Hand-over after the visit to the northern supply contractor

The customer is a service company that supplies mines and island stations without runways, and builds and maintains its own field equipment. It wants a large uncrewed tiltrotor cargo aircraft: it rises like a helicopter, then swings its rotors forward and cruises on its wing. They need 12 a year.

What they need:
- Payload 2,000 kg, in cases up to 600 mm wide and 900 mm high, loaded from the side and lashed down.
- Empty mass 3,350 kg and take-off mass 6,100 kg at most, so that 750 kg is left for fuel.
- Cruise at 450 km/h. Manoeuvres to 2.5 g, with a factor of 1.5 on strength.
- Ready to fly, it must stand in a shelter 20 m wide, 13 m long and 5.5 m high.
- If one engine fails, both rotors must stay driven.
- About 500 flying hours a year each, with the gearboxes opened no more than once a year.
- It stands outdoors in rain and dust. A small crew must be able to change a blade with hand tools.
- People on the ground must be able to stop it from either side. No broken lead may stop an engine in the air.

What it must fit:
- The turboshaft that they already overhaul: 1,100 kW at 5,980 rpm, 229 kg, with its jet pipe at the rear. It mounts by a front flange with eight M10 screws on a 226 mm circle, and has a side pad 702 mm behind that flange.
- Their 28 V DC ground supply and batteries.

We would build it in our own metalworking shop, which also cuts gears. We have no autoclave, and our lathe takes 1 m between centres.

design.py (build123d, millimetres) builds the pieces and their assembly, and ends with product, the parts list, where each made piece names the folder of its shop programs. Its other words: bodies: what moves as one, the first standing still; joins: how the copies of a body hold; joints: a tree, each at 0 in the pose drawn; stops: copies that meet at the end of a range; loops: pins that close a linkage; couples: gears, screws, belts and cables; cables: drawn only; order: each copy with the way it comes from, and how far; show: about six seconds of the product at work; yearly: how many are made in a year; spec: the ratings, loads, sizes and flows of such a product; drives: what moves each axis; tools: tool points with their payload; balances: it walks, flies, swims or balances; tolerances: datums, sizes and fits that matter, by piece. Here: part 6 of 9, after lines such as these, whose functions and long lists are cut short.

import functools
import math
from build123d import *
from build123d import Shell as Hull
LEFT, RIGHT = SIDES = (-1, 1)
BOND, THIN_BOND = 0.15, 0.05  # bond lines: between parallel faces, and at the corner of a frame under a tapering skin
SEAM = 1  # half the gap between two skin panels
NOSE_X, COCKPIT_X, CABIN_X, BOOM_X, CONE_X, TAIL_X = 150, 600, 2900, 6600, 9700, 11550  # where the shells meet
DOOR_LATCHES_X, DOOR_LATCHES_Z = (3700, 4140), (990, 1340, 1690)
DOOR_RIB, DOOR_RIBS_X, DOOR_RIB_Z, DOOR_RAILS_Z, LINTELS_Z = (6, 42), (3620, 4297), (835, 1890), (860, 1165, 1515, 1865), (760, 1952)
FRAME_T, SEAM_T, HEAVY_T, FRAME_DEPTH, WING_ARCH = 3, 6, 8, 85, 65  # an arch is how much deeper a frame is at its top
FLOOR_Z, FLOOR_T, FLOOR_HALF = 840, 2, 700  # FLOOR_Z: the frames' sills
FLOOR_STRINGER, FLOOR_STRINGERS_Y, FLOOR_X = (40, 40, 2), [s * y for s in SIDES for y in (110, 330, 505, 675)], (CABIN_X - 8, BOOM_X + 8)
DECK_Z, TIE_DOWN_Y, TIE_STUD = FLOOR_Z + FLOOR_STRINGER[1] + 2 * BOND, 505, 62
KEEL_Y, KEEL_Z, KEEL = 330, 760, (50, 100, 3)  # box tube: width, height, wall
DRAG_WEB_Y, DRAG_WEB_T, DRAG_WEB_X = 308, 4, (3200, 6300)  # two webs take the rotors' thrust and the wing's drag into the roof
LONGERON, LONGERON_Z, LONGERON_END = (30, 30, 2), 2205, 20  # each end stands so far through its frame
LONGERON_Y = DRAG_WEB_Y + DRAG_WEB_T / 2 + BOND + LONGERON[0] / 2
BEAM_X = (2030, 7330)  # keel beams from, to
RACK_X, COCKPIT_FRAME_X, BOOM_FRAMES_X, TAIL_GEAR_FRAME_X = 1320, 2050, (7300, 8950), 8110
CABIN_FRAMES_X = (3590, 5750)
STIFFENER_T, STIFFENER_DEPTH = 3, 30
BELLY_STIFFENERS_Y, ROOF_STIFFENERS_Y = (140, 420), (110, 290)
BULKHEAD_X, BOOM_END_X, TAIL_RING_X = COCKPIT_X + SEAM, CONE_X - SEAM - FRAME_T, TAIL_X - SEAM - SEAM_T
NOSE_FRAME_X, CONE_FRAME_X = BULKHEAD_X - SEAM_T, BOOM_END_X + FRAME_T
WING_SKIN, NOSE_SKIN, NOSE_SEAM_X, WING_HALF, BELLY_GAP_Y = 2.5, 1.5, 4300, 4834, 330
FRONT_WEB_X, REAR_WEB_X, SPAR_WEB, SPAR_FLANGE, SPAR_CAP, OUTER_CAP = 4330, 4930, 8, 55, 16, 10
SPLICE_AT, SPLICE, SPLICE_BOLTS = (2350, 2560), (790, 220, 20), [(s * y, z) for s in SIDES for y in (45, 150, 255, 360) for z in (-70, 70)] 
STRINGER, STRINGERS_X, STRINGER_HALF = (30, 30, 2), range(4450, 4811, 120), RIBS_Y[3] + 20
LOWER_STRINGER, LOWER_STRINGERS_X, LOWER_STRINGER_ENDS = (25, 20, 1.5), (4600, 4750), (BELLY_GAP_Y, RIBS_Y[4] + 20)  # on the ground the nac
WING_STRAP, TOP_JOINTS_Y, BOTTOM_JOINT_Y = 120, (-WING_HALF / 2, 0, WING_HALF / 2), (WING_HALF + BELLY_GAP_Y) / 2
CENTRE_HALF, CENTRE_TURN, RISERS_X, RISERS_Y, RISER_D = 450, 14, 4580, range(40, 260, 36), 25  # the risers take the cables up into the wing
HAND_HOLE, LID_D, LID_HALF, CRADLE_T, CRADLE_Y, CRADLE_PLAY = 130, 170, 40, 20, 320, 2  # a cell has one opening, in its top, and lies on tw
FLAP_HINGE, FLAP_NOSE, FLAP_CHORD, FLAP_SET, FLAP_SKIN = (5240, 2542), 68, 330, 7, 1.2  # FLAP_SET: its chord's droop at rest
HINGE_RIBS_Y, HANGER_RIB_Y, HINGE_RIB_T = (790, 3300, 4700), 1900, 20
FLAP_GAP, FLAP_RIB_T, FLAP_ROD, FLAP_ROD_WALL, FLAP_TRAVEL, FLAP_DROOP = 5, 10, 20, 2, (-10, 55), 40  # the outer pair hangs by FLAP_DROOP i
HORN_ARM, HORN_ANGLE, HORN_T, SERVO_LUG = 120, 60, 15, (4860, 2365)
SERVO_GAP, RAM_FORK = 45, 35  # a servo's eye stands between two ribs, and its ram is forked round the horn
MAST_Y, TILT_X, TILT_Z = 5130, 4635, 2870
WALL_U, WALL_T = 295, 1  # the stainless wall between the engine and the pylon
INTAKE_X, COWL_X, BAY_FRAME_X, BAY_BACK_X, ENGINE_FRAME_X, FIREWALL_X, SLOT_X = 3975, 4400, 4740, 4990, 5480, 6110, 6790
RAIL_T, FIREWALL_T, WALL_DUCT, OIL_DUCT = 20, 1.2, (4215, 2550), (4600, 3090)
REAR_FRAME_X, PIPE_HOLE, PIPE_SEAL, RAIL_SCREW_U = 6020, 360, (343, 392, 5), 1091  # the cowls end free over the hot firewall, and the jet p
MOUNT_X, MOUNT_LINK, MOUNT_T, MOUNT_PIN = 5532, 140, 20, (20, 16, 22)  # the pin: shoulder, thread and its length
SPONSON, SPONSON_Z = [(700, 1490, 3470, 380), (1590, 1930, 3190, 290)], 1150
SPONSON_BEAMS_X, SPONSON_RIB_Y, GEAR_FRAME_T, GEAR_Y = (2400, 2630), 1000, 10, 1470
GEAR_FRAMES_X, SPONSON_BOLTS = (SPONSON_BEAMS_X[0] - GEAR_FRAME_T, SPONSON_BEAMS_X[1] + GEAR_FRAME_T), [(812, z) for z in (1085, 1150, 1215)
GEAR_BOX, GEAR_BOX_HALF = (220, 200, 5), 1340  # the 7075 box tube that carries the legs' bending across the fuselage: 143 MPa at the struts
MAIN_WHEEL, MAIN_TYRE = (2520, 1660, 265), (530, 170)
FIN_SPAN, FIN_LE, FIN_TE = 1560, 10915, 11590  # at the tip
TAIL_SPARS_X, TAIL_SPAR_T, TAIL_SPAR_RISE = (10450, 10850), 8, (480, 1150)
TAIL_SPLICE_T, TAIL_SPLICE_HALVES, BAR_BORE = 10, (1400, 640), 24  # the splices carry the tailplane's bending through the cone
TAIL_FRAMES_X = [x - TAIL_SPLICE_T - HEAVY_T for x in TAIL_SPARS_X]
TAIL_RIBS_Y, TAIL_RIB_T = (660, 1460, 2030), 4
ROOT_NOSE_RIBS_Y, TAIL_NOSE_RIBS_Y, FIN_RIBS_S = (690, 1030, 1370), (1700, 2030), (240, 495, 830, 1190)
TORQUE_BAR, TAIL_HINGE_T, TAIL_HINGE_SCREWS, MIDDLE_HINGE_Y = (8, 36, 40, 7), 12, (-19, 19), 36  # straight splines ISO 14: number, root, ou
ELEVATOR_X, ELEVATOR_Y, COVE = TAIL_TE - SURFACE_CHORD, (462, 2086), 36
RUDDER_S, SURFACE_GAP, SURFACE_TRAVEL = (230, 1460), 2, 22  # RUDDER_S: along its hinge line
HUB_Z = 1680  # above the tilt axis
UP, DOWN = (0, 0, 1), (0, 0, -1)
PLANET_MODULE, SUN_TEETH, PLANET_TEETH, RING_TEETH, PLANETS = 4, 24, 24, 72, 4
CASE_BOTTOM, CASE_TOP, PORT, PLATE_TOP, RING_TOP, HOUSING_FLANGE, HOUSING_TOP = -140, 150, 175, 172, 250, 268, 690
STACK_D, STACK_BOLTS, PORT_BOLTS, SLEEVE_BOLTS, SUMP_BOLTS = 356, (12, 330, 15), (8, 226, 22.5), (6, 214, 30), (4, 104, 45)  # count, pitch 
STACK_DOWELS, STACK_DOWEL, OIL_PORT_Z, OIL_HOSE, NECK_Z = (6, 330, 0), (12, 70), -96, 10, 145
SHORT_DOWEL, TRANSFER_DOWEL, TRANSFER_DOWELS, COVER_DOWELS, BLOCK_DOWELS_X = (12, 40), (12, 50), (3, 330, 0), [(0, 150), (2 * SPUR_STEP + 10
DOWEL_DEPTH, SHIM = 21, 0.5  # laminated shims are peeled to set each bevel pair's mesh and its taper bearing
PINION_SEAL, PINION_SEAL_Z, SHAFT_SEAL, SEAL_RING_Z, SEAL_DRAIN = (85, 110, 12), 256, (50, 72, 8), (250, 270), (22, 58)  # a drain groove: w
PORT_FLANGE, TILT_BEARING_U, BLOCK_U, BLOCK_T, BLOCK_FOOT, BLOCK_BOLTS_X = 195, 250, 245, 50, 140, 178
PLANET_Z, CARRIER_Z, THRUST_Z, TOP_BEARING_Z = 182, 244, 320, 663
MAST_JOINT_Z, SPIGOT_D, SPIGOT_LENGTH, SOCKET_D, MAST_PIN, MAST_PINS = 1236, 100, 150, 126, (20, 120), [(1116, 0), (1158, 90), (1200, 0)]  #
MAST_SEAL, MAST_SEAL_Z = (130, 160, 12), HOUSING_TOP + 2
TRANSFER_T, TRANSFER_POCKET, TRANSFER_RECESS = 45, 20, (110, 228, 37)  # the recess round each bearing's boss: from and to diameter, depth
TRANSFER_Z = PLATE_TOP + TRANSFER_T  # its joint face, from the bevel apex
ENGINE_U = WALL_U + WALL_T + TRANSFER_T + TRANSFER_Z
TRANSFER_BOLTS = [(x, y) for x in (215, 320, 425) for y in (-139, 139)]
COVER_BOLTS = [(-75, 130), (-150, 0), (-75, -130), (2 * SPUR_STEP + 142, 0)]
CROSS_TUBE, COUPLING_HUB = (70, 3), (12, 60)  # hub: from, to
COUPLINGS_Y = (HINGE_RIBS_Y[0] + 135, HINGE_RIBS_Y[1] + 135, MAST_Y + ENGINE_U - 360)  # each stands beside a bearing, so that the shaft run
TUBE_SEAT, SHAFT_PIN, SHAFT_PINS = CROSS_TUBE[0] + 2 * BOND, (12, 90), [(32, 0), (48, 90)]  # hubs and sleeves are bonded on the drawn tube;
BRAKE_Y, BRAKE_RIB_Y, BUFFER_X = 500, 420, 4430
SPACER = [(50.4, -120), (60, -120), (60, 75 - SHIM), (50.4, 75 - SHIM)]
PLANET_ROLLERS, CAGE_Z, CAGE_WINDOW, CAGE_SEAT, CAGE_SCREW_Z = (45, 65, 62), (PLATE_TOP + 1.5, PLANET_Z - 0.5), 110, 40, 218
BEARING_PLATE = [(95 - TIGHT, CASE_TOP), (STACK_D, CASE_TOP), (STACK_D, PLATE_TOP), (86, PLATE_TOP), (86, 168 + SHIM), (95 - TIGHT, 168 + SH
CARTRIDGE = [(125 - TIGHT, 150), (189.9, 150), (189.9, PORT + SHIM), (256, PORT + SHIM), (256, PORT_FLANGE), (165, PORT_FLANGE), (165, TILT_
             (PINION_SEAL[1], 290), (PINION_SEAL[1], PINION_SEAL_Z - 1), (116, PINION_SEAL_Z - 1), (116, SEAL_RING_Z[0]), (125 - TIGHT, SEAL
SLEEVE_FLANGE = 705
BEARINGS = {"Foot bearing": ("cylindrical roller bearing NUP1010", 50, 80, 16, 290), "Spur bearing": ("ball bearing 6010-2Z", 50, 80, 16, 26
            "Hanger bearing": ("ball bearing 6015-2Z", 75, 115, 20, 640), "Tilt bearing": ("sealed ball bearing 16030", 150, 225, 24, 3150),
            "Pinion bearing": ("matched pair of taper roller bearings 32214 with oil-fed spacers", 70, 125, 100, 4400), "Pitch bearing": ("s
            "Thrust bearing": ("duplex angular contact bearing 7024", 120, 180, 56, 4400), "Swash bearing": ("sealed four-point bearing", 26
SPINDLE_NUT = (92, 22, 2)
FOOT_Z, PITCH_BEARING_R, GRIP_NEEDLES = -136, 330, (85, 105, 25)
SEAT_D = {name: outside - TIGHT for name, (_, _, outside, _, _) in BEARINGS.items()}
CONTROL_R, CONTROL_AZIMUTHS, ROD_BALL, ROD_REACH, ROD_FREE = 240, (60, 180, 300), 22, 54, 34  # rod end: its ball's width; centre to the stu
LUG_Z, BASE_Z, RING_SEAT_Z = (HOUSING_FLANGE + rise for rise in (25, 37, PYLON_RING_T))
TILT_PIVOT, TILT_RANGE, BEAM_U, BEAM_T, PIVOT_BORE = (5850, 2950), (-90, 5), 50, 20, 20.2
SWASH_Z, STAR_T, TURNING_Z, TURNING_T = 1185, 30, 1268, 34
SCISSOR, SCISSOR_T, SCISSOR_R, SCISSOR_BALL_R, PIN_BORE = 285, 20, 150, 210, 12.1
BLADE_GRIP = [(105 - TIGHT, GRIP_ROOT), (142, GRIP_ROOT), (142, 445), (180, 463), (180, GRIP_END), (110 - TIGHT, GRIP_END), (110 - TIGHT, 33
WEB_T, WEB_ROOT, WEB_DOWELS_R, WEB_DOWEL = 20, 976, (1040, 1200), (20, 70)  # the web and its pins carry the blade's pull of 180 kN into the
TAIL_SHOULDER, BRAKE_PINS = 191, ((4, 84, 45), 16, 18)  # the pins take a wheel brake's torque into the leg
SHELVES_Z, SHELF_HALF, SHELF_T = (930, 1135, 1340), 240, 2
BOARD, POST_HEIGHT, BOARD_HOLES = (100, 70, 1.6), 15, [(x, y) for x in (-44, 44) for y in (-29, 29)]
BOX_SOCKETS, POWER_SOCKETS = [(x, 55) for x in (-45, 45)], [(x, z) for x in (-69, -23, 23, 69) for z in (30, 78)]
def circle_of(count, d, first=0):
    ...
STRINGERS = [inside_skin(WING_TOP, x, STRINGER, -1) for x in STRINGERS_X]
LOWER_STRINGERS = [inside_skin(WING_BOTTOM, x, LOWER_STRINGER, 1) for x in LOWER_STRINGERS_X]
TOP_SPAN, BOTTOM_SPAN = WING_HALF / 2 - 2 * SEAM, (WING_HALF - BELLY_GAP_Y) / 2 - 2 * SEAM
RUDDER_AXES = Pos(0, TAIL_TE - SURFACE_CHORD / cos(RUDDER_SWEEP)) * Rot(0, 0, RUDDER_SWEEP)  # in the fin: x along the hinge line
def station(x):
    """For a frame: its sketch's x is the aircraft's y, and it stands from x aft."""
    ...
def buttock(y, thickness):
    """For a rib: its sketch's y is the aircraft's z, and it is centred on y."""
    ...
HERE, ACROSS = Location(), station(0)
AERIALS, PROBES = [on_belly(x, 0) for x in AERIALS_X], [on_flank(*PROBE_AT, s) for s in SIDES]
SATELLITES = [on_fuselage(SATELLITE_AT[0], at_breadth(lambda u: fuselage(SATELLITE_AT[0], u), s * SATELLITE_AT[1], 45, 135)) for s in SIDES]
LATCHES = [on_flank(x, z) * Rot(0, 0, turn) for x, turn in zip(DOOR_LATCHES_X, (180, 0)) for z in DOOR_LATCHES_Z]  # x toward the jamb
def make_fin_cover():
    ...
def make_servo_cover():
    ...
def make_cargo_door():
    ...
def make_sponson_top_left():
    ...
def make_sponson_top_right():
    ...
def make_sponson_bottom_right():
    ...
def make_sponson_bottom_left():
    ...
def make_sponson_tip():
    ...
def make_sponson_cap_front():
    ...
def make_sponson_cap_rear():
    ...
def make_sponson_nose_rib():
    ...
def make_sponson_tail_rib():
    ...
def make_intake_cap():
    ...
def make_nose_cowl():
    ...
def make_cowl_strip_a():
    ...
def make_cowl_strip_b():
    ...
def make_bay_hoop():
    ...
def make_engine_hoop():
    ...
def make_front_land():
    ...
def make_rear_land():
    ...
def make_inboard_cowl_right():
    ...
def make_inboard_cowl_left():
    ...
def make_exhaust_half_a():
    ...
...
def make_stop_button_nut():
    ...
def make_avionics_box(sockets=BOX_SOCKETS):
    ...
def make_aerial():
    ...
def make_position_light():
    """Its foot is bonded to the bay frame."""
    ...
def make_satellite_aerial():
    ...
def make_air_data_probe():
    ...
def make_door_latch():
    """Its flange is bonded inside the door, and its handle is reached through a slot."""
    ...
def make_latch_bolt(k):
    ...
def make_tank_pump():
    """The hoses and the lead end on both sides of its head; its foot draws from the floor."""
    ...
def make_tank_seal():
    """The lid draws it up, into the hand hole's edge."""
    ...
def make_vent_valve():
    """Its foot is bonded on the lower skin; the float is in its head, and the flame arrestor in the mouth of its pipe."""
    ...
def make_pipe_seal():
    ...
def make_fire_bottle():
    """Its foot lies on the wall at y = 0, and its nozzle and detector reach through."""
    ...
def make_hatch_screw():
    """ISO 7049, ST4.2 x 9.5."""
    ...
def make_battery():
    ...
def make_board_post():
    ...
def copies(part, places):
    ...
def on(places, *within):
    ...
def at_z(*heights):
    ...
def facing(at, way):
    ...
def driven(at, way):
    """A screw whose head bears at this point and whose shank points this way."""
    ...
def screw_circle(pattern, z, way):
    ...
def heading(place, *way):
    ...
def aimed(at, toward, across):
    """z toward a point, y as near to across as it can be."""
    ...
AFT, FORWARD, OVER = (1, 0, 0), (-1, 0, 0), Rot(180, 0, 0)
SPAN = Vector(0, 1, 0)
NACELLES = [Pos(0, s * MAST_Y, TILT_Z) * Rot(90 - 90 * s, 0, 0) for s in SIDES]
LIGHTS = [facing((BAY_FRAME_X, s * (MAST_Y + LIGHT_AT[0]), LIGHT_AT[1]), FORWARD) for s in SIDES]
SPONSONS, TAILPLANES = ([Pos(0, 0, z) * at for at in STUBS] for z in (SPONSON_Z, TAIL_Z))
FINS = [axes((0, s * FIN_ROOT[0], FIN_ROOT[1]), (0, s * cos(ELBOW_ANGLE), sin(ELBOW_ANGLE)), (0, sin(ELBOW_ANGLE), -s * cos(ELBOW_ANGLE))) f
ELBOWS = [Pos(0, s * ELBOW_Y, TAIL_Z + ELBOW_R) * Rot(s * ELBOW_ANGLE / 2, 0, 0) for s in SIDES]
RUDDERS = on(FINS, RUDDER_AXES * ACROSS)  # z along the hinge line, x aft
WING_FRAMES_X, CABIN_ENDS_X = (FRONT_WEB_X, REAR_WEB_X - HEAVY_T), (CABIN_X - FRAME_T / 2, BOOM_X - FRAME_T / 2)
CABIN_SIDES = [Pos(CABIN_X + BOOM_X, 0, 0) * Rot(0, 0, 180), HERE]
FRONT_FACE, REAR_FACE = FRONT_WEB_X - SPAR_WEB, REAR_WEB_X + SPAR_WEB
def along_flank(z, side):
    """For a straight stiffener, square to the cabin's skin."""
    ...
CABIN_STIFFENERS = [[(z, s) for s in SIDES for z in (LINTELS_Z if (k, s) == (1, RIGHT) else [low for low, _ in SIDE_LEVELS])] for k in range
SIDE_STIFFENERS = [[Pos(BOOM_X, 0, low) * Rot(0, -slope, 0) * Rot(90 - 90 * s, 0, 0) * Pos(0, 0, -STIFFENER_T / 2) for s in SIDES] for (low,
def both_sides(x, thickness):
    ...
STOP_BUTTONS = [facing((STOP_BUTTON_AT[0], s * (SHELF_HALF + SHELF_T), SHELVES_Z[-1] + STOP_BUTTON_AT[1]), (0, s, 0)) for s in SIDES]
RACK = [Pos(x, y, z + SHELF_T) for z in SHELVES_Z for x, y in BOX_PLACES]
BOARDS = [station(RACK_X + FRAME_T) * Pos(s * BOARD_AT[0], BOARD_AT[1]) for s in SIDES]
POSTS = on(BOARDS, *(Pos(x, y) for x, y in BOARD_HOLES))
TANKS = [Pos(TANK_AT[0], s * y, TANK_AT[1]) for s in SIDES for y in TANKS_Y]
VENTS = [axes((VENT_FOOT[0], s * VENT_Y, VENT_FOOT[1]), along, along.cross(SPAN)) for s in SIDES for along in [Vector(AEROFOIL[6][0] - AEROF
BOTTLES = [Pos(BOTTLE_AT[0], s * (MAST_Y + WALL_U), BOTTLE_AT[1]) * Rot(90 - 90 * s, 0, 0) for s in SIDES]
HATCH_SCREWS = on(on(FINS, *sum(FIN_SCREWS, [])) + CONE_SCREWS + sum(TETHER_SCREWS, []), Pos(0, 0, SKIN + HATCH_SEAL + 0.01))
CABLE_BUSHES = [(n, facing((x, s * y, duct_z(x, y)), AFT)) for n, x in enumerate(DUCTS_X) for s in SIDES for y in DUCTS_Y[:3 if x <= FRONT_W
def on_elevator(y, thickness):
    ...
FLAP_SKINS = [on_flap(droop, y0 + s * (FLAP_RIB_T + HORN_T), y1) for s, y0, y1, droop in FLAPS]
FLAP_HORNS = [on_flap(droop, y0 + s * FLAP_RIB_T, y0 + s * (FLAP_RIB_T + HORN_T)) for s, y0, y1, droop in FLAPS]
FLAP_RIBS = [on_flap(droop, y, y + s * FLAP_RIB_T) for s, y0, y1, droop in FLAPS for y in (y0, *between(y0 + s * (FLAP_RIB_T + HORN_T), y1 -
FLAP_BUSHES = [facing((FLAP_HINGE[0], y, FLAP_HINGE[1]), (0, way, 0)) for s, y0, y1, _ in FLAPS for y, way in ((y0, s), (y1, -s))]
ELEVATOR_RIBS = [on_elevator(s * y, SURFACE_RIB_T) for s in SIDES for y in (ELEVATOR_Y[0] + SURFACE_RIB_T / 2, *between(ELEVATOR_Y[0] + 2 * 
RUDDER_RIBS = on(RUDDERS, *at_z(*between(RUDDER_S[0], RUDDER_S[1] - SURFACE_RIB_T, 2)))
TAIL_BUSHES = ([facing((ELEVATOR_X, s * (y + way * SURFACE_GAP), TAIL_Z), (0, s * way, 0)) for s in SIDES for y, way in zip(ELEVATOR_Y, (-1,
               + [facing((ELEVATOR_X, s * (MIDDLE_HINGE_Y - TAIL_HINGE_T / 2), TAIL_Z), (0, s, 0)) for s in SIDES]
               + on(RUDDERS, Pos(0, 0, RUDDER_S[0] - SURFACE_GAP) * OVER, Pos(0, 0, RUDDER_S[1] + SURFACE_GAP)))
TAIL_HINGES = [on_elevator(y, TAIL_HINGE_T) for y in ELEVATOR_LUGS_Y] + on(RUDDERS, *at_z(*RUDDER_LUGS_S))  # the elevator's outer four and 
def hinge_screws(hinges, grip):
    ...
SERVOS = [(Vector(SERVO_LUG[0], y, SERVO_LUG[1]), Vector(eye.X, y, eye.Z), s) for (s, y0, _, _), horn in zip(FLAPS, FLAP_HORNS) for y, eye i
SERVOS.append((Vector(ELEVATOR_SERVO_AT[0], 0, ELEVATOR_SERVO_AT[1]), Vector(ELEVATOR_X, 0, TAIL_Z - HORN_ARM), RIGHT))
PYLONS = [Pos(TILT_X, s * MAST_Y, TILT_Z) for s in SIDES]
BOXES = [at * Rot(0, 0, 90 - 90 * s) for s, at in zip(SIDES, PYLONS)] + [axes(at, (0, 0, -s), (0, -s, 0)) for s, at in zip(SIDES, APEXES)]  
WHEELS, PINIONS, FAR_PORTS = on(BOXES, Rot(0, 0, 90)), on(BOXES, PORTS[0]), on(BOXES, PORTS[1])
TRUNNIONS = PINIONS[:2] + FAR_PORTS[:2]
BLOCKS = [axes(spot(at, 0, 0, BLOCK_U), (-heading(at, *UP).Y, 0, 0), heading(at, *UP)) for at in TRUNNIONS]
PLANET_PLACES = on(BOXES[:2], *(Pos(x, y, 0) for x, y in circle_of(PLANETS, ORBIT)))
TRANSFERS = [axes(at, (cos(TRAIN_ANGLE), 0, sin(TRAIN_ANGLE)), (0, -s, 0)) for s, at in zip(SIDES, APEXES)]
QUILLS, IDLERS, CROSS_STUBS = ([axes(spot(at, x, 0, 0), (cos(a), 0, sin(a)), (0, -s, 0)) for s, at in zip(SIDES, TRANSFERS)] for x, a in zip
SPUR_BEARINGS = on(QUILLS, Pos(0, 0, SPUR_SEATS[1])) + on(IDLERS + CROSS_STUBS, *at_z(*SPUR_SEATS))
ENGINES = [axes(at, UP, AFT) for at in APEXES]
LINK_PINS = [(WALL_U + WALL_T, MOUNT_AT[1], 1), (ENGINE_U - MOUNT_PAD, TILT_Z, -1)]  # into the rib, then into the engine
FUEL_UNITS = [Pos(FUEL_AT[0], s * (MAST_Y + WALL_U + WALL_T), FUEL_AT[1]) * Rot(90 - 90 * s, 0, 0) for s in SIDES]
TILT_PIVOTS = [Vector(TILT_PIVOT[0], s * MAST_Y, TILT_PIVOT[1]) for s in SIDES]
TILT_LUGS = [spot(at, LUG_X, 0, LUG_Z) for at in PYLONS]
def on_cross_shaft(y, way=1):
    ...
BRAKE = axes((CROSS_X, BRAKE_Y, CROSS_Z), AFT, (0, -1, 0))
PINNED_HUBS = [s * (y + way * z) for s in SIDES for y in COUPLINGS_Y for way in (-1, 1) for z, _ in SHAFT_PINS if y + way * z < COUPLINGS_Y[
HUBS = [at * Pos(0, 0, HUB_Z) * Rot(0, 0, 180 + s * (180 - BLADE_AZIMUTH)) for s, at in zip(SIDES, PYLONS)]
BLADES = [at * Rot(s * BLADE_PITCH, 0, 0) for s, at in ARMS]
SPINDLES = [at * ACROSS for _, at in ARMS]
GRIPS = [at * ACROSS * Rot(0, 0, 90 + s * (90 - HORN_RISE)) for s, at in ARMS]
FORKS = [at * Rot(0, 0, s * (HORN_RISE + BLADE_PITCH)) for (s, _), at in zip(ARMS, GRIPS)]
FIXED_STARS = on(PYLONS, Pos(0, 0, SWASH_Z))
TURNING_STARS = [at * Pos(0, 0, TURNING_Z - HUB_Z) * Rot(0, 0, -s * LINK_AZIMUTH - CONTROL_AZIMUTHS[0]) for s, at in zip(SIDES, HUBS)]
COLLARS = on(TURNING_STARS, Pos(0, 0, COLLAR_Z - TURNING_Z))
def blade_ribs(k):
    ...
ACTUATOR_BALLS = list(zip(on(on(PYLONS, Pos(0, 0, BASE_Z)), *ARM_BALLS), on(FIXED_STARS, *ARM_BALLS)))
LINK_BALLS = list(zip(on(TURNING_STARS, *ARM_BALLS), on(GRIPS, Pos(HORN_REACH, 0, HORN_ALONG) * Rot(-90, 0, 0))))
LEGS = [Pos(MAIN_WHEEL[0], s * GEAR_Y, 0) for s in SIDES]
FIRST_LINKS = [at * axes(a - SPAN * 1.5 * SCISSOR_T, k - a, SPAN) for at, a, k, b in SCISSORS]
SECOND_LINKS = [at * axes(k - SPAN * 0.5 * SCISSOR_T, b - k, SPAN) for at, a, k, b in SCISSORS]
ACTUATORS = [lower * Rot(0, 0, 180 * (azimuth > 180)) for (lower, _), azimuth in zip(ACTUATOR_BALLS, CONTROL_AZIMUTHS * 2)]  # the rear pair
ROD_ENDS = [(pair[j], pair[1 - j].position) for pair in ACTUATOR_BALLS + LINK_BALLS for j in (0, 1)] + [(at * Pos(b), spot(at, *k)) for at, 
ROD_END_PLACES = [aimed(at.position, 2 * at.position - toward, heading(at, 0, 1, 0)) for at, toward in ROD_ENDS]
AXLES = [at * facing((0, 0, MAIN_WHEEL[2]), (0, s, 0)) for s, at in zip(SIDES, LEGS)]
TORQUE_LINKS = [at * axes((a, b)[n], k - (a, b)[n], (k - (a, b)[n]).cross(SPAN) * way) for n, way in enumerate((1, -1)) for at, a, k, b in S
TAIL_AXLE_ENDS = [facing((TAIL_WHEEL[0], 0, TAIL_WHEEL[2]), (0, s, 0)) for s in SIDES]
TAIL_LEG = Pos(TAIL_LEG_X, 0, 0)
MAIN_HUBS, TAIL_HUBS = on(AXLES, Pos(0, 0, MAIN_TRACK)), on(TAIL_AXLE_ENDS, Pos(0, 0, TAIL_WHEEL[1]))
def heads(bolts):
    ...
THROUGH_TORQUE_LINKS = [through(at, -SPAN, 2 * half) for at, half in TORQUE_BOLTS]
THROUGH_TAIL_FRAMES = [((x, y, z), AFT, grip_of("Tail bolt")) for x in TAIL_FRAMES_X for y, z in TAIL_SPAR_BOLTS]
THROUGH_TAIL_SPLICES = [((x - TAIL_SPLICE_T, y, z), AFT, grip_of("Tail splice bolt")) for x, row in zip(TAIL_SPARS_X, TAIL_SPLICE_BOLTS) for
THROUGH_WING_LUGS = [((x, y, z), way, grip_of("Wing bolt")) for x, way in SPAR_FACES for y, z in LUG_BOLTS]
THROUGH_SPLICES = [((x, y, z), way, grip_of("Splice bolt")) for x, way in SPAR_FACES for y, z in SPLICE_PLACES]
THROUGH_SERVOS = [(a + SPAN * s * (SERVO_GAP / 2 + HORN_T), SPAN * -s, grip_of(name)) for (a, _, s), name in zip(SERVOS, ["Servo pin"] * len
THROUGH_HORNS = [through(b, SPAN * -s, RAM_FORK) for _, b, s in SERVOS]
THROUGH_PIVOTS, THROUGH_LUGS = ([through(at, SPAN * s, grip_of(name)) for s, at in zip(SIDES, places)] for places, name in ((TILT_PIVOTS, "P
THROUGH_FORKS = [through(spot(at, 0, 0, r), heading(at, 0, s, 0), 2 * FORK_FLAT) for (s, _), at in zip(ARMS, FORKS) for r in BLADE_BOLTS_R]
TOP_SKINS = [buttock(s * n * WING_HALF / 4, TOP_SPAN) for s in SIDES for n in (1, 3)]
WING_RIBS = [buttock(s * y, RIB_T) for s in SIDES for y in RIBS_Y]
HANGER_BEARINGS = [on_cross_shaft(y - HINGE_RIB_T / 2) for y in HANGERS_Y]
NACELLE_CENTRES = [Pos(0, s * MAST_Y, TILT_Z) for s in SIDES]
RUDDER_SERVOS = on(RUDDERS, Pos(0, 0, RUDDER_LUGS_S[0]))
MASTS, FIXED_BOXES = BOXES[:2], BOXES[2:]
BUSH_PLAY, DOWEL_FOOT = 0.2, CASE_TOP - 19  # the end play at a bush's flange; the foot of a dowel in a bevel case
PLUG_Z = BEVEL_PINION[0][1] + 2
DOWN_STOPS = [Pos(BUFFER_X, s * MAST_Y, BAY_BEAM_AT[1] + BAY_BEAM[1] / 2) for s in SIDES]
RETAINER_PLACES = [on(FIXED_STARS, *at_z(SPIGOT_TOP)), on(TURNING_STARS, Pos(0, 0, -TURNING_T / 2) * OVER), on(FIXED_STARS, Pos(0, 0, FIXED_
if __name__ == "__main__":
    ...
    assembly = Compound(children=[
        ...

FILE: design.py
        *copies(make_lower_cabin_band(), CABIN_SIDES[::-1]),  # Lower cabin band
        HERE * make_upper_cone_band(),  # Upper cone band-1
        HERE * make_lower_cone_band(),  # Lower cone band-1
        *copies(make_cabin_stiffener_a(), [along_flank(*at) for at in CABIN_STIFFENERS[0]]),  # Cabin stiffener a
        *copies(make_cabin_stiffener_b(), [along_flank(*at) for at in CABIN_STIFFENERS[1]]),  # Cabin stiffener b
        *copies(make_cabin_stiffener_c(), [along_flank(*at) for at in CABIN_STIFFENERS[2]]),  # Cabin stiffener c
        *copies(make_cabin_stiffener_d(), [along_flank(*at) for at in CABIN_STIFFENERS[3]]),  # Cabin stiffener d
        *copies(make_cabin_stiffener_e(), [along_flank(*at) for at in CABIN_STIFFENERS[4]]),  # Cabin stiffener e
        *copies(make_side_stiffener_a(), SIDE_STIFFENERS[0]),  # Side stiffener a
        *copies(make_side_stiffener_b(), SIDE_STIFFENERS[1]),  # Side stiffener b
        *copies(make_side_stiffener_c(), SIDE_STIFFENERS[2]),  # Side stiffener c
        *copies(make_side_stiffener_d(), SIDE_STIFFENERS[3]),  # Side stiffener d
        *copies(make_side_stiffener_e(), SIDE_STIFFENERS[4]),  # Side stiffener e
        *copies(make_roof_stiffener_a(), [buttock(s * ROOF_STIFFENERS_Y[0], STIFFENER_T) for s in SIDES]),  # Roof stiffener a
        *copies(make_roof_stiffener_b(), [buttock(s * ROOF_STIFFENERS_Y[1], STIFFENER_T) for s in SIDES]),  # Roof stiffener b
        *copies(make_belly_stiffener_a(), [OVER * buttock(-s * BELLY_STIFFENERS_Y[0], STIFFENER_T) for s in SIDES]),  # Belly stiffener a
        *copies(make_belly_stiffener_b(), [OVER * buttock(-s * BELLY_STIFFENERS_Y[1], STIFFENER_T) for s in SIDES]),  # Belly stiffener b
        *copies(make_bay_coaming(), [on_keel(x) * OVER * ACROSS for x in COAMINGS_X]),  # Bay coaming
        # Frames and floor
        station(NOSE_FRAME_X) * make_nose_frame(),  # Nose frame-1
        station(BULKHEAD_X) * make_nose_bulkhead(),  # Nose bulkhead-1
        station(RACK_X) * make_rack_frame(),  # Rack frame-1
        station(COCKPIT_FRAME_X) * make_cockpit_frame(),  # Cockpit frame-1
        station(GEAR_FRAMES_X[0]) * make_front_gear_frame(),  # Front gear frame-1
        station(GEAR_FRAMES_X[1]) * make_rear_gear_frame(),  # Rear gear frame-1
        *copies(make_cabin_end_frame(), map(station, CABIN_ENDS_X)),  # Cabin end frame
        *copies(make_cabin_frame(), map(station, CABIN_FRAMES_X)),  # Cabin frame
        *copies(make_wing_frame(), map(station, WING_FRAMES_X)),  # Wing frame
        station(BOOM_FRAMES_X[0]) * make_boom_frame_a(),  # Boom frame a-1
        station(TAIL_GEAR_FRAME_X) * make_tail_gear_frame(),  # Tail gear frame-1
        station(BOOM_FRAMES_X[1]) * make_boom_frame_b(),  # Boom frame b-1
        station(BOOM_END_X) * make_boom_end_frame(),  # Boom end frame-1
        station(CONE_FRAME_X) * make_cone_frame(),  # Cone frame-1
        station(TAIL_FRAMES_X[0]) * make_front_tail_frame(),  # Front tail frame-1
        station(TAIL_FRAMES_X[1]) * make_rear_tail_frame(),  # Rear tail frame-1
        station(TAIL_RING_X) * make_tail_ring(),  # Tail ring-1
        *copies(make_keel_beam(), [station(BEAM_X[0]) * Pos(s * KEEL_Y, KEEL_Z) for s in SIDES]),  # Keel beam
        *copies(make_longeron(), [station(CABIN_X - LONGERON_END) * Pos(s * LONGERON_Y, LONGERON_Z) for s in SIDES]),  # Longeron
        buttock(0, FRAME_T) * make_fore_stringer(),  # Fore stringer-1
        buttock(0, FRAME_T) * make_boom_stringer(),  # Boom stringer-1
        *copies(make_drag_web(), [buttock(s * DRAG_WEB_Y, DRAG_WEB_T) for s in SIDES]),  # Drag web
        *copies(make_floor_stringer(), [station(FLOOR_X[0]) * Pos(y, (FLOOR_Z + DECK_Z) / 2) for y in FLOOR_STRINGERS_Y]),  # Floor stringer
        Pos(0, 0, DECK_Z) * make_cargo_floor(),  # Cargo floor-1
        *copies(make_tie_down_fitting(), [Pos(x, y, TIE_FOOT) for x, y in TIE_DOWNS]),  # Tie-down fitting
        *copies(make_tie_down(), [Pos(x, y, DECK_Z + FLOOR_T) for x, y in TIE_DOWNS]),  # Tie-down
        *copies(make_cable_bush(), [at for _, at in CABLE_BUSHES]),  # Cable bush
        # Door
        HERE * make_cargo_door(),  # Cargo door-1
        *copies(make_door_rib(), map(station, DOOR_RIBS_X)),  # Door rib
        *copies(make_door_rail(), [along_flank(z, RIGHT) for z in DOOR_RAILS_Z]),  # Door rail
        *copies(make_door_latch(), LATCHES),  # Door latch
        *copies(make_latch_bolt(0), LATCHES[:len(DOOR_LATCHES_Z)]),  # Latch bolt
        *copies(make_latch_bolt(1), LATCHES[len(DOOR_LATCHES_Z):]),  # Rear latch bolt
        HERE * make_door_actuator(),  # Door actuator-1
        HERE * make_door_actuator_output(),  # Door actuator output-1
        # Equipment
        *copies(make_rack_shelf(), [station(SHELF_X[0]) * Pos(0, z) for z in SHELVES_Z]),  # Rack shelf
        *copies(make_battery(), RACK[:4]),  # Battery
        *copies(make_avionics_box(POWER_SOCKETS), RACK[4:6]),  # Power unit
        *copies(make_avionics_box(), RACK[6:8] + RACK[17:]),  # Flight computer
        *copies(make_avionics_box(POWER_SOCKETS), RACK[8:10]),  # Utility driver
        *copies(make_avionics_box(POWER_SOCKETS), RACK[10:12]),  # Actuator driver
        *copies(make_avionics_box(), RACK[12:14]),  # Data link
        *copies(make_avionics_box(), RACK[14:16]),  # Navigation unit
        RACK[16] * make_avionics_box(),  # Mission computer-1
        *copies(make_board_post(), POSTS),  # Board post
        *copies(make_stop_board(), on(BOARDS, *at_z(POST_HEIGHT))),  # Stop board
        *copies(make_screw(3, 6), on(POSTS, driven((0, 0, -FRAME_T), UP)) + on(POSTS, *at_z(POST_HEIGHT + BOARD[2]))),  # Post screw
        *copies(make_stop_button(), STOP_BUTTONS),  # Stop button
        *copies(make_stop_button_nut(), on(STOP_BUTTONS, Pos(0, 0, -SHELF_T) * OVER)),  # Stop button nut
        *copies(make_aerial(), AERIALS),  # Aerial
        *copies(make_satellite_aerial(), SATELLITES),  # Satellite aerial
        *copies(make_air_data_probe(), PROBES),  # Air data probe
        # Sponsons and landing gear
        Pos(MAIN_WHEEL[0], 0, SPONSON_Z) * buttock(0, 2 * GEAR_BOX_HALF) * make_gear_beam(),  # Gear beam-1
        *copies(make_front_sponson_beam(), both_sides(SPONSON_BEAMS_X[0], GEAR_FRAME_T)),  # Front sponson beam
        *copies(make_rear_sponson_beam(), both_sides(SPONSON_BEAMS_X[1], GEAR_FRAME_T)),  # Rear sponson beam
        SPONSONS[0] * make_sponson_top_left(),  # Sponson top left-1
        SPONSONS[0] * make_sponson_top_right(),  # Sponson top right-1
        SPONSONS[1] * make_sponson_bottom_left(),  # Sponson bottom left-1
        SPONSONS[1] * make_sponson_bottom_right(),  # Sponson bottom right-1
        *copies(make_sponson_nose_rib(), on(SPONSONS, station(SPONSON_RIB_Y))),  # Sponson nose rib
        *copies(make_sponson_tail_rib(), on(SPONSONS, station(SPONSON_RIB_Y))),  # Sponson tail rib
        *copies(make_sponson_tip(), on(SPONSONS, station(SPONSON[1][0] - FRAME_T))),  # Sponson tip
        *copies(make_sponson_cap_front(), SPONSONS),  # Sponson cap front
        *copies(make_sponson_cap_rear(), SPONSONS),  # Sponson cap rear
        *copies(make_main_strut(), LEGS),  # Main strut
        *copies(make_main_piston(), LEGS),  # Main piston
        *copies(make_torque_link(), TORQUE_LINKS),  # Torque link
        *copies(make_shear_bolt("Torque link pin"), heads(THROUGH_TORQUE_LINKS[:4])),  # Torque link pin
        *copies(make_shear_bolt("Knee bolt"), heads(THROUGH_TORQUE_LINKS[4:])),  # Knee bolt
        *copies(make_main_axle(), AXLES),  # Main axle
        *copies(make_wheel_brake(), AXLES),  # Wheel brake
        *copies(make_main_wheel(), MAIN_HUBS),  # Main wheel
        *copies(make_main_tyre(), MAIN_HUBS),  # Main tyre
        *copies(make_tail_gear_beam(), [buttock(y, HEAVY_T) for y in TAIL_BEAMS_Y]),  # Tail gear beam
        TAIL_LEG * make_tail_strut(),  # Tail strut-1
        TAIL_LEG * make_tail_piston(),  # Tail piston-1
        TAIL_AXLE_ENDS[1] * make_tail_axle(),  # Tail axle-1
        *copies(make_tail_wheel(), TAIL_HUBS),  # Tail wheel
        *copies(make_tail_tyre(), TAIL_HUBS),  # Tail tyre
        *copies(make_lock_nut(40), on(TAIL_AXLE_ENDS, *at_z(TAIL_SHOULDER))),  # Tail axle nut
        # Tail
        station(TAIL_SPARS_X[0] - TAIL_SPLICE_T) * make_front_tail_splice(),  # Front tail splice-1
        station(TAIL_SPARS_X[1] - TAIL_SPLICE_T) * make_rear_tail_splice(),  # Rear tail splice-1
        *copies(make_front_tail_spar(), both_sides(TAIL_SPARS_X[0], TAIL_SPAR_T)),  # Front tail spar
        *copies(make_rear_tail_spar(), both_sides(TAIL_SPARS_X[1], TAIL_SPAR_T)),  # Rear tail spar
        *copies(make_shear_bolt("Tail bolt"), heads(THROUGH_TAIL_FRAMES)),  # Tail bolt
        *copies(make_shear_bolt("Tail splice bolt"), heads(THROUGH_TAIL_SPLICES)),  # Tail splice bolt
        *copies(make_tailplane_rib(), on(TAILPLANES, *map(station, TAIL_RIBS_Y))),  # Tailplane rib
        *copies(make_root_nose_rib(), on(TAILPLANES, *map(station, ROOT_NOSE_RIBS_Y))),  # Root nose rib
        *copies(make_tail_nose_rib(), on(TAILPLANES, *map(station, TAIL_NOSE_RIBS_Y))),  # Tail nose rib
        *copies(make_tailplane_skin_a(), TAILPLANES),  # Tailplane skin a
        *copies(make_tailplane_skin_b(), TAILPLANES),  # Tailplane skin b
        *copies(make_tailplane_nose_strap(), TAILPLANES),  # Tailplane nose strap
        *copies(make_elbow_front(), ELBOWS),  # Elbow front
        *copies(make_elbow_rear(), ELBOWS),  # Elbow rear
        *copies(make_fin_skin_a(), FINS),  # Fin skin a
        *copies(make_fin_skin_b(), FINS),  # Fin skin b
        *copies(make_fin_nose_strap(), FINS),  # Fin nose strap
        *copies(make_fin_cover(), FINS),  # Fin cover
        *copies(make_servo_cover(), FINS),  # Servo cover
        *copies(make_fin_rib_a(), on(FINS, station(FIN_RIBS_S[0]))),  # Fin rib a
        *copies(make_fin_rib_b(), on(FINS, station(FIN_RIBS_S[1]))),  # Fin rib b
        *copies(make_fin_rib_c(), on(FINS, station(FIN_RIBS_S[2]))),  # Fin rib c
        *copies(make_fin_rib_d(), on(FINS, station(FIN_RIBS_S[3]))),  # Fin rib d
        *copies(make_fin_tip(), on(FINS, station(FIN_SPAN - FRAME_T))),  # Fin tip
        *copies(make_fin_spar(), on(FINS, RUDDER_AXES * buttock(-LUG_REACH - TAIL_SPAR_T / 2, TAIL_SPAR_T))),  # Fin spar
        *copies(make_tail_hinge(), TAIL_HINGES),  # Tail hinge
        *copies(make_flanged_bush(TORQUE_BAR[2], TAIL_BUSH_SEAT, TAIL_HINGE_T, SURFACE_GAP - BUSH_PLAY), TAIL_BUSHES),  # Tail bush
        *copies(make_screw(6, 30), hinge_screws(TAIL_HINGES[0:4:2], TAIL_SPAR_T + TAIL_SPLICE_T)),  # Root hinge screw
        *copies(make_screw(6, 40), hinge_screws(TAIL_HINGES[4:6], TAIL_SPAR_T + TAIL_SPLICE_T + HEAVY_T)),  # Middle hinge screw
        *copies(make_elevator_skin(), [on_elevator(s * sum(ELEVATOR_Y) / 2, ELEVATOR_Y[1] - ELEVATOR_Y[0]) for s in SIDES]),  # Elevator skin
        *copies(make_rudder_skin(), on(RUDDERS, *at_z(RUDDER_S[0]))),  # Rudder skin
        *copies(make_surface_rib(), ELEVATOR_RIBS + RUDDER_RIBS),  # Surface rib
        on_elevator(0, ELEVATOR_BAR) * make_elevator_bar(),  # Elevator bar-1
        on_elevator(0, HORN_T) * Rot(0, 0, -90) * make_elevator_lever(),  # Elevator lever-1
        *copies(make_servo_bracket(), [buttock(s * (SERVO_GAP + HORN_T) / 2, HORN_T) for s in SIDES]),  # Servo bracket
        *copies(make_rudder_bar(), on(RUDDER_SERVOS, *at_z(-SOCKET_DEPTH))),  # Rudder bar
        *copies(make_rudder_servo(), RUDDER_SERVOS),  # Rudder servo
        *copies(make_rudder_servo_shaft(), RUDDER_SERVOS),  # Rudder servo shaft
        *copies(make_hatch_screw(), HATCH_SCREWS),  # Hatch screw
        # Wing
        buttock(0, 0) * make_front_spar(),  # Front spar-1
        buttock(0, 0) * make_front_spar_left(),  # Front spar left-1
        buttock(0, 0) * make_front_spar_right(),  # Front spar right-1
        buttock(0, 0) * make_rear_spar(),  # Rear spar-1
        buttock(0, 0) * make_rear_spar_left(),  # Rear spar left-1
        buttock(0, 0) * make_rear_spar_right(),  # Rear spar right-1
        *copies(make_spar_splice(), [station(x) * Pos(s * SPLICE_AT[0], SPLICE_AT[1]) for x in (FRONT_WEB_X, REAR_WEB_X - SPLICE[2]) for s in SIDES]),  # Spar splice
        *copies(make_shear_bolt("Splice bolt"), heads(THROUGH_SPLICES)),  # Splice bolt
        *copies(make_shear_bolt("Wing bolt"), heads(THROUGH_WING_LUGS)),  # Wing bolt
        *copies(make_spar_bush(), [facing((REAR_FACE, y, z), FORWARD) for y, z in REAR_DUCTS]),  # Spar bush
        *copies(make_wing_rib(), WING_RIBS),  # Wing rib
        *copies(make_nose_rib(), WING_RIBS),  # Nose rib
        *copies(make_centre_stringer(), on([buttock(0, 2 * STRINGER_HALF)], *STRINGERS)),  # Centre stringer
        *copies(make_outer_stringer(), on([buttock(s * (STRINGER_HALF + BOND + OUTER_STRINGER / 2), OUTER_STRINGER) for s in SIDES], *STRINGERS)),  # Outer stringer
        *copies(make_lower_stringer(), on([buttock(s * sum(LOWER_STRINGER_ENDS) / 2, LOWER_STRINGER_LENGTH) for s in SIDES], *LOWER_STRINGERS)),  # Lower stringer
        *copies(make_wing_top_skin(), TOP_SKINS),  # Wing top skin
        *copies(make_wing_nose_skin(), TOP_SKINS),  # Wing nose skin
        *copies(make_wing_bottom_skin(), [buttock(s * y, BOTTOM_SPAN) for s in SIDES for y in BOTTOM_SKINS_Y]),  # Wing bottom skin
        buttock(0, 2 * CENTRE_HALF) * make_centre_skin(),  # Centre skin-1
        *copies(make_bay_skin(), [buttock(s * (REAR_SPAR_HALF + WING_HALF + SEAM) / 2, REAR_SPAR_HALF - WING_HALF - SEAM) for s in SIDES]),  # Bay skin
        *copies(make_wing_top_strap(), [buttock(y, WING_STRAP) for y in TOP_JOINTS_Y]),  # Wing top strap
        *copies(make_wing_bottom_strap(), [buttock(s * y, WING_STRAP) for y in (BOTTOM_JOINT_Y, WING_HALF) for s in SIDES]),  # Wing bottom strap
        *copies(make_fuel_tank(), TANKS),  # Fuel tank
        *copies(make_tank_pump(), TANKS),  # Tank pump
        *copies(make_tank_seal(), TANKS),  # Tank seal
        *copies(make_tank_cradle(), [buttock(at.position.Y + way * CRADLE_Y, CRADLE_T) for at in TANKS for way in (-1, 1)]),  # Tank cradle
        *copies(make_vent_valve(), VENTS),  # Vent valve
        # Flaperons and linear servos
        *copies(make_hinge_rib(), [buttock(s * y, HINGE_RIB_T) for s in SIDES for y in HINGE_RIBS_Y]),  # Hinge rib
        *copies(make_servo_rib(), [buttock(y, HORN_T) for y in SERVO_RIBS_Y]),  # Servo rib
        *copies(make_flaperon_rod(), [buttock(s * (HINGE_RIBS_Y[0] + HINGE_RIBS_Y[-1]) / 2, HINGE_RIBS_Y[-1] - HINGE_RIBS_Y[0] + HINGE_RIB_T) * Pos(*FLAP_HINGE) for s in SIDES]),  # Flaperon rod
        *copies(make_inner_flaperon_skin(), FLAP_SKINS[:2]),  # Inner flaperon skin
        *copies(make_outer_flaperon_skin(), FLAP_SKINS[2:]),  # Outer flaperon skin
        *copies(make_flaperon_rib(), FLAP_RIBS),  # Flaperon rib
        *copies(make_flaperon_horn(), FLAP_HORNS),  # Flaperon horn
        *copies(make_flanged_bush(FLAP_ROD, FLAP_ROD + 3, FLAP_RIB_T, FLAP_GAP - BUSH_PLAY), FLAP_BUSHES),  # Flaperon bush
        *copies(make_servo(), [aimed(a, b, SPAN) for a, b, _ in SERVOS]),  # Servo
        *copies(make_servo_ram(), [aimed(b, 2 * b - a, SPAN) for a, b, _ in SERVOS]),  # Servo ram
        *copies(make_shear_bolt("Servo pin"), heads(THROUGH_SERVOS[:-1])),  # Servo pin
        heads(THROUGH_SERVOS)[-1] * make_shear_bolt("Elevator pin"),  # Elevator pin-1
        *copies(make_shear_bolt("Horn pin"), heads(THROUGH_HORNS)),  # Horn pin
        # Cross shaft
        *copies(make_hanger_rib(), [buttock(y, HINGE_RIB_T) for y in (-HANGER_RIB_Y, HANGER_RIB_Y, BRAKE_RIB_Y)]),  # Hanger rib
        *copies(make_screw(10, 20), [driven((REAR_WEB_X, y, z), AFT) for y in RIB_SCREWS_Y for z in HINGE_BOLTS_Z]),  # Hanger bolt

        *copies(make_outer_ring("Hanger bearing"), HANGER_BEARINGS),  # Hanger bearing outer
        *copies(make_inner_ring("Hanger bearing"), HANGER_BEARINGS),  # Hanger bearing inner
        *copies(make_shaft_sleeve(), map(on_cross_shaft, HANGERS_Y)),  # Shaft sleeve
        on_cross_shaft(COUPLING_HUB[0] - COUPLINGS_Y[0]) * make_centre_shaft(),  # Centre shaft-1
        *copies(make_middle_shaft(), [on_cross_shaft(s * (COUPLINGS_Y[0] + COUPLING_HUB[0]), s) for s in SIDES]),  # Middle shaft
        *copies(make_outer_shaft(), [on_cross_shaft(s * (COUPLINGS_Y[1] + COUPLING_HUB[0]), s) for s in SIDES]),  # Outer shaft
        *copies(make_coupling(), [on_cross_shaft(s * y, s) for s in SIDES for y in COUPLINGS_Y[:2]]),  # Coupling
        *copies(make_tip_coupling(), [on_cross_shaft(s * COUPLINGS_Y[2], -s) for s in SIDES]),  # Tip coupling
        *copies(make_dowel(*SHAFT_PIN), [on_cross_shaft(y) * Rot(0, 0, SHAFT_PINS[n % 2][1]) * station(-SHAFT_PIN[1] / 2) for n, y in enumerate(PINNED_HUBS)]),  # Shaft pin
        BRAKE * make_rotor_brake(),  # Rotor brake-1
        BRAKE * make_rotor_brake_discs(),  # Rotor brake discs-1
        # Pylon bays and tilt joints
        *copies(make_pylon_rib(), [buttock(y, BLOCK_T) for y in PYLON_RIBS_Y[::2]]),  # Pylon rib
        *copies(make_engine_rib(), [buttock(y, BLOCK_T) for y in PYLON_RIBS_Y[1::2]]),  # Engine rib
        *copies(make_dowel(*FRONT_PIN), [facing((FRONT_FACE, y, z), AFT) for y in PYLON_RIBS_Y[::2] for z in SPAR_PINS_Z]),  # Front spar pin
        *copies(make_bay_beam(), [buttock(s * MAST_Y, 2 * BLOCK_U) * Pos(*BAY_BEAM_AT) for s in SIDES]),  # Bay beam
        *copies(make_screw(16, 80), [driven((x, s * (MAST_Y + way * (BLOCK_U + BLOCK_T)), z), SPAN * -s * way) for s in SIDES for way in (-1, 1) for x, z in BAY_BOLTS]),  # Bay bolt
        *copies(make_pivot_beam(), [buttock(y, BEAM_T) for y in BEAMS_Y]),  # Pivot beam
        *copies(make_down_stop(), DOWN_STOPS),  # Down stop
        *copies(make_pillow_block(), BLOCKS),  # Pillow block
        *copies(make_screw(20, 100), on(BLOCKS, *(driven((s * BLOCK_BOLTS_X, BLOCK_EAR, BLOCK_T / 2), -SPAN) for s in SIDES))),  # Block bolt
        *copies(make_outer_ring("Tilt bearing"), on(TRUNNIONS, *at_z(TILT_BEARING_U))),  # Tilt bearing outer
        *copies(make_inner_ring("Tilt bearing"), on(TRUNNIONS, *at_z(TILT_BEARING_U))),  # Tilt bearing inner
        *copies(make_tilt_sensor(), FAR_PORTS[:2]),  # Tilt sensor
        *copies(make_tilt_sensor_rotor(), FAR_PORTS[:2]),  # Tilt sensor rotor
        *copies(make_tilt_actuator(), [aimed(a, b, SPAN) for a, b in zip(TILT_PIVOTS, TILT_LUGS)]),  # Tilt actuator
        *copies(make_tilt_ram(), [aimed(b, 2 * b - a, SPAN) for a, b in zip(TILT_PIVOTS, TILT_LUGS)]),  # Tilt ram
        *copies(make_shear_bolt("Pivot bolt"), heads(THROUGH_PIVOTS)),  # Pivot bolt
        *copies(make_shear_bolt("Lug bolt"), heads(THROUGH_LUGS)),  # Lug bolt
        # Bevel gearboxes
        *copies(make_bevel_case(), BOXES),  # Bevel case
        *copies(make_bearing_plate(), BOXES),  # Bearing plate
        *copies(make_sump_cap(), MASTS),  # Sump cap
        *copies(make_bevel_wheel(), WHEELS),  # Bevel wheel
        *copies(make_wheel_spacer(), WHEELS),  # Wheel spacer
        *copies(make_shim(SPACER[0][0], SPACER[1][0]), on(WHEELS, *at_z(SPACER[-1][1]))),  # Wheel shim
        *copies(make_shim(BEARING_PLATE[3][0], SEAT_D["Neck bearing"] - 0.2), on(BOXES, *at_z(BEARING_PLATE[-1][1] - SHIM))),  # Cup shim
        *copies(make_outer_ring("Neck bearing"), on(BOXES, *at_z(NECK_Z))),  # Neck bearing outer
        *copies(make_inner_ring("Neck bearing"), on(BOXES, *at_z(NECK_Z))),  # Neck bearing inner
        *copies(make_outer_ring("Foot bearing"), on(BOXES, *at_z(FOOT_Z))),  # Foot bearing outer
        *copies(make_inner_ring("Foot bearing"), on(BOXES, *at_z(FOOT_Z))),  # Foot bearing inner
        *copies(make_cartridge(), PINIONS + FAR_PORTS[:2]),  # Cartridge
        *copies(make_shim(PORT_BORE + 0.2, 256, circle_of(*PORT_BOLTS)), on(PINIONS + FAR_PORTS[:2], *at_z(PORT))),  # Cartridge shim
        *copies(make_screw(10, 40), on(PINIONS[:2] + FAR_PORTS, *screw_circle(PORT_BOLTS, PORT_FLANGE, DOWN))),  # Port screw
        *copies(make_bevel_pinion(), PINIONS),  # Bevel pinion
        *copies(make_core_plug(), on(PINIONS, *at_z(PLUG_Z))),  # Core plug
        *copies(make_outer_ring("Pinion bearing"), on(PINIONS, *at_z(CARTRIDGE[0][1]))),  # Pinion bearing outer
        *copies(make_inner_ring("Pinion bearing"), on(PINIONS, *at_z(CARTRIDGE[0][1]))),  # Pinion bearing inner
        *copies(make_seal_ring(), PINIONS),  # Seal ring
        *copies(make_shaft_seal(*PINION_SEAL), on(PINIONS, *at_z(PINION_SEAL_Z))),  # Pinion seal
        *copies(make_lock_nut(70), on(PINIONS, *at_z(SEAL_RING_Z[1]))),  # Pinion nut
        # Planetary stages and masts
        *copies(make_sun_shaft(), WHEELS[:2]),  # Sun shaft
        *copies(make_ring_gear(), MASTS),  # Ring gear
        *copies(make_dowel(*STACK_DOWEL), on(MASTS, *(Pos(x, y, DOWEL_FOOT) for x, y in circle_of(*STACK_DOWELS)))),  # Stack dowel
        *copies(make_planet(), on(PLANET_PLACES, Pos(0, 0, PLANET_Z) * Rot(0, 0, 180 / PLANET_TEETH))),  # Planet
        *copies(make_roller_set(*PLANET_ROLLERS), on(PLANET_PLACES, *at_z((CAGE_Z[1] + CARRIER_Z - PLANET_ROLLERS[2]) / 2))),  # Planet bearing
        *copies(make_planet_pin(), PLANET_PLACES),  # Planet pin
        *copies(make_planet_carrier(), MASTS),  # Planet carrier
        *copies(make_planet_cage(), MASTS),  # Planet cage
        *copies(make_lower_mast(), MASTS),  # Lower mast
        *copies(make_upper_mast(), MASTS),  # Upper mast
        *copies(make_dowel(*MAST_PIN), on(MASTS, *(Pos(0, 0, z) * Rot(0, 0, a) * station(-MAST_PIN[1] / 2) for z, a in MAST_PINS))),  # Mast pin
        *copies(make_outer_ring("Thrust bearing"), on(MASTS, *at_z(THRUST_Z))),  # Thrust bearing outer
        *copies(make_inner_ring("Thrust bearing"), on(MASTS, *at_z(THRUST_Z))),  # Thrust bearing inner
        *copies(make_mast_spacer(), MASTS),  # Mast spacer
        *copies(make_outer_ring("Mast bearing"), on(MASTS, *at_z(TOP_BEARING_Z))),  # Mast bearing outer
        *copies(make_inner_ring("Mast bearing"), on(MASTS, *at_z(TOP_BEARING_Z))),  # Mast bearing inner
        *copies(make_mast_housing(), MASTS),  # Mast housing
        *copies(make_shaft_seal(*MAST_SEAL), on(MASTS, *at_z(MAST_SEAL_Z))),  # Mast seal
        *copies(make_pylon_ring(), PYLONS),  # Pylon ring
        *copies(make_screw(10, 200), on(MASTS, *screw_circle(STACK_BOLTS, RING_SEAT_Z, DOWN))),  # Stack screw
        *copies(make_guide_sleeve(), MASTS),  # Guide sleeve
        *copies(make_scissor_anchor(), on(PYLONS, *at_z(SLEEVE_FLANGE))),  # Scissor anchor
        *copies(make_screw(10, 65), on(MASTS, *screw_circle(SLEEVE_BOLTS, SLEEVE_FLANGE + STAR_T, DOWN))),  # Sleeve screw
        # Fixed gearboxes and engines
        *copies(make_quill(), QUILLS),  # Quill
        *copies(make_idler_shaft(), IDLERS),  # Idler shaft
        *copies(make_cross_stub(), CROSS_STUBS),  # Cross stub
        *copies(make_spur_gear(), on(QUILLS + IDLERS + CROSS_STUBS, *at_z(TRANSFER_Z))),  # Spur gear
        *copies(make_outer_ring("Spur bearing"), SPUR_BEARINGS),  # Spur bearing outer
        *copies(make_inner_ring("Spur bearing"), SPUR_BEARINGS),  # Spur bearing inner
        TRANSFERS[0] * make_transfer_case_left(),  # Transfer case left-1
        TRANSFERS[1] * make_transfer_case_right(),  # Transfer case right-1
        *copies(make_transfer_cover(), TRANSFERS),  # Transfer cover
        *copies(make_dowel(*TRANSFER_DOWEL), on(FIXED_BOXES, *(Pos(x, y, DOWEL_FOOT) for x, y in circle_of(*TRANSFER_DOWELS)))),  # Transfer dowel
        *copies(make_shaft_seal(*SHAFT_SEAL), on(QUILLS + CROSS_STUBS, *at_z(TRANSFER_Z + TRANSFER_T - SHAFT_SEAL[2]))),  # Cover seal
        *copies(make_screw(8, 50), on(TRANSFERS, *(Pos(x, y, TRANSFER_Z + TRANSFER_T - COVER_SEAT) for x, y in COVER_BOLTS))),  # Cover screw
        *copies(make_screw(12, 120), on(TRANSFERS, *(driven((x, y, PLATE_TOP), UP) for x, y in TRANSFER_BOLTS))),  # Transfer bolt
        *copies(make_oil_pump(), FAR_PORTS[2:]),  # Oil pump
        *copies(make_oil_cooler(), FIXED_BOXES),  # Oil cooler
        *copies(make_cooler_fan(), QUILLS),  # Cooler fan
        *copies(make_sprag_clutch(), PINIONS[2:]),  # Sprag clutch
        *copies(make_engine(), ENGINES),  # Engine
        *copies(make_engine_shaft(), ENGINES),  # Engine shaft
        *copies(make_engine_link(), [buttock(s * (MAST_Y + (LINK_PINS[0][0] + LINK_PINS[1][0]) / 2), MOUNT_T) * Pos(MOUNT_X, TILT_Z) * Rot(0, 0, 90) for s in SIDES]),  # Engine link
        *copies(make_shoulder_screw(MOUNT_T, *MOUNT_PIN), [facing((MOUNT_X, s * (MAST_Y + u), z), SPAN * s * way) for s in SIDES for u, z, way in LINK_PINS]),  # Link pin
        *copies(make_fuel_unit(), FUEL_UNITS),  # Fuel unit
        *copies(make_fire_bottle(), BOTTLES),  # Fire bottle
        # Nacelles
        *copies(make_nacelle_wall(), [buttock(s * (MAST_Y + WALL_U + WALL_T / 2), WALL_T) for s in SIDES]),  # Nacelle wall
        *copies(make_cowl_frame(), on(NACELLES, station(COWL_X))),  # Cowl frame
        *copies(make_bay_frame(), on(NACELLES, station(BAY_FRAME_X))),  # Bay frame
        *copies(make_engine_frame(), on(NACELLES, station(ENGINE_FRAME_X))),  # Engine frame
        *copies(make_inboard_frame(), on(NACELLES, station(ENGINE_FRAME_X))),  # Inboard frame
        *copies(make_rear_bay_frame(), on(NACELLES, station(REAR_FRAME_X))),  # Rear bay frame
        *copies(make_rear_inboard_frame(), on(NACELLES, station(REAR_FRAME_X))),  # Rear inboard frame
        *copies(make_bay_back(), [at * frame_at for at, frame_at in zip(NACELLE_CENTRES, both_sides(BAY_BACK_X, FRAME_T))]),  # Bay back
        *copies(make_bay_rail(), on(NACELLES, *at_z(-RAIL_T / 2))),  # Bay rail
        *copies(make_firewall(), on(NACELLES, station(FIREWALL_X - FIREWALL_T))),  # Firewall
        *copies(make_pipe_seal(), on(NACELLES, station(FIREWALL_X) * Pos(ENGINE_U, 0))),  # Pipe seal
        *copies(make_intake_cap(), NACELLES),  # Intake cap
        *copies(make_nose_cowl(), NACELLES),  # Nose cowl
        *copies(make_cowl_strip_a(), NACELLES),  # Cowl strip a
        *copies(make_cowl_strip_b(), NACELLES),  # Cowl strip b
        *copies(make_bay_hoop(), NACELLES),  # Bay hoop
        *copies(make_engine_hoop(), NACELLES),  # Engine hoop
        *copies(make_front_land(), NACELLES),  # Front land
        *copies(make_rear_land(), NACELLES),  # Rear land
        NACELLE_CENTRES[0] * make_inboard_cowl_left(),  # Inboard cowl left-1
        NACELLE_CENTRES[1] * make_inboard_cowl_right(),  # Inboard cowl right-1
        *copies(make_exhaust_half_a(), NACELLES),  # Exhaust half a
        *copies(make_exhaust_half_b(), NACELLES),  # Exhaust half b
        LIGHTS[0] * make_position_light(),  # Red light-1
        LIGHTS[1] * make_position_light(),  # Green light-1
        # Rotor controls
        *copies(make_swash_ball(), FIXED_STARS),  # Swash ball
        *copies(make_swash_ball_race(), FIXED_STARS),  # Swash ball race
        *copies(make_fixed_swashplate(), FIXED_STARS),  # Fixed swashplate
        *copies(make_turning_swashplate(), TURNING_STARS),  # Turning swashplate
        *copies(make_outer_ring("Swash bearing"), on(FIXED_STARS, *at_z(SWASH_BEARING_Z))),  # Swash bearing outer
        *copies(make_inner_ring("Swash bearing"), on(FIXED_STARS, *at_z(SWASH_BEARING_Z))),  # Swash bearing inner
        *copies(make_inner_retainer(), RETAINER_PLACES[0]),  # Inner retainer
        *copies(make_outer_retainer(), RETAINER_PLACES[1]),  # Outer retainer
        *copies(make_race_retainer(), RETAINER_PLACES[2]),  # Race retainer
        *copies(make_drive_collar(), COLLARS),  # Drive collar
        *copies(make_set_screw(), on(COLLARS, driven((-COLLAR_R, 0, STAR_T / 2), AFT))),  # Collar screw
        *copies(make_scissor_link(), FIRST_LINKS[:4]),  # Scissor link
        *copies(make_scissor_arm(), SECOND_LINKS[:4]),  # Scissor arm
        *copies(make_shoulder_screw(SCISSOR_T), FIRST_LINKS[:4] + SECOND_LINKS[:4]),  # Scissor pin
        *copies(make_swash_actuator(), ACTUATORS),  # Swash actuator
        *copies(make_swash_ram(), [upper for _, upper in ACTUATOR_BALLS]),  # Swash ram
        *copies(make_pitch_link(), [aimed(a.position, b.position, heading(a, *SPAN)) * Pos(0, 0, ROD_FREE) for a, b in LINK_BALLS]),  # Pitch link
        *copies(make_rod_end(), ROD_END_PLACES),  # Rod end
        *copies(make_rod_end_ball(), [at for at, _ in ROD_ENDS]),  # Rod end ball
        *copies(make_ball_bolt(), [at * driven((0, ROD_BALL / 2, 0), -SPAN) for at, _ in ROD_ENDS]),  # Ball bolt
        # Rotor heads and blades
        *copies(make_gimbal_core(), on(MASTS, *at_z(HUB_Z))),  # Gimbal core
        *copies(make_gimbal_shell(), HUBS),  # Gimbal shell
        *copies(make_hub(), HUBS),  # Hub
        *copies(make_mast_cap(), MASTS),  # Mast cap
        *copies(make_spindle(), SPINDLES),  # Spindle
        *copies(make_lock_nut(70, SPINDLE_NUT), on(SPINDLES, *at_z(PITCH_BEARING_R + BEARINGS["Pitch bearing"][3]))),  # Spindle nut
        *copies(make_outer_ring("Pitch bearing"), on(SPINDLES, *at_z(PITCH_BEARING_R))),  # Pitch bearing outer
        *copies(make_inner_ring("Pitch bearing"), on(SPINDLES, *at_z(PITCH_BEARING_R))),  # Pitch bearing inner
        *copies(make_needle_bearing(*GRIP_NEEDLES), on(GRIPS, *at_z(BLADE_GRIP[-1][1] - GRIP_NEEDLES[2]))),  # Grip needle bearing
        *copies(make_blade_grip(), GRIPS),  # Blade grip
        *copies(make_pitch_horn(), GRIPS),  # Pitch horn
        *copies(make_blade_fork(), FORKS),  # Blade fork
        *copies(make_blade_spar(), FORKS),  # Blade spar
        *copies(make_shear_bolt("Blade bolt"), heads(THROUGH_FORKS)),  # Blade bolt
        *copies(make_blade_web(), on(BLADES, buttock(0, WEB_T))),  # Blade web
        *copies(make_dowel(*WEB_DOWEL), on(BLADES, *(Pos(r, 0) * buttock(0, WEB_DOWEL[1]) for r in WEB_DOWELS_R))),  # Web dowel
        *copies(make_blade_root_rib(), blade_ribs(0)),  # Blade root rib
        *copies(make_blade_mid_rib(), blade_ribs(1)),  # Blade mid rib
        *copies(make_blade_nose_rib(), blade_ribs(1)),  # Blade nose rib
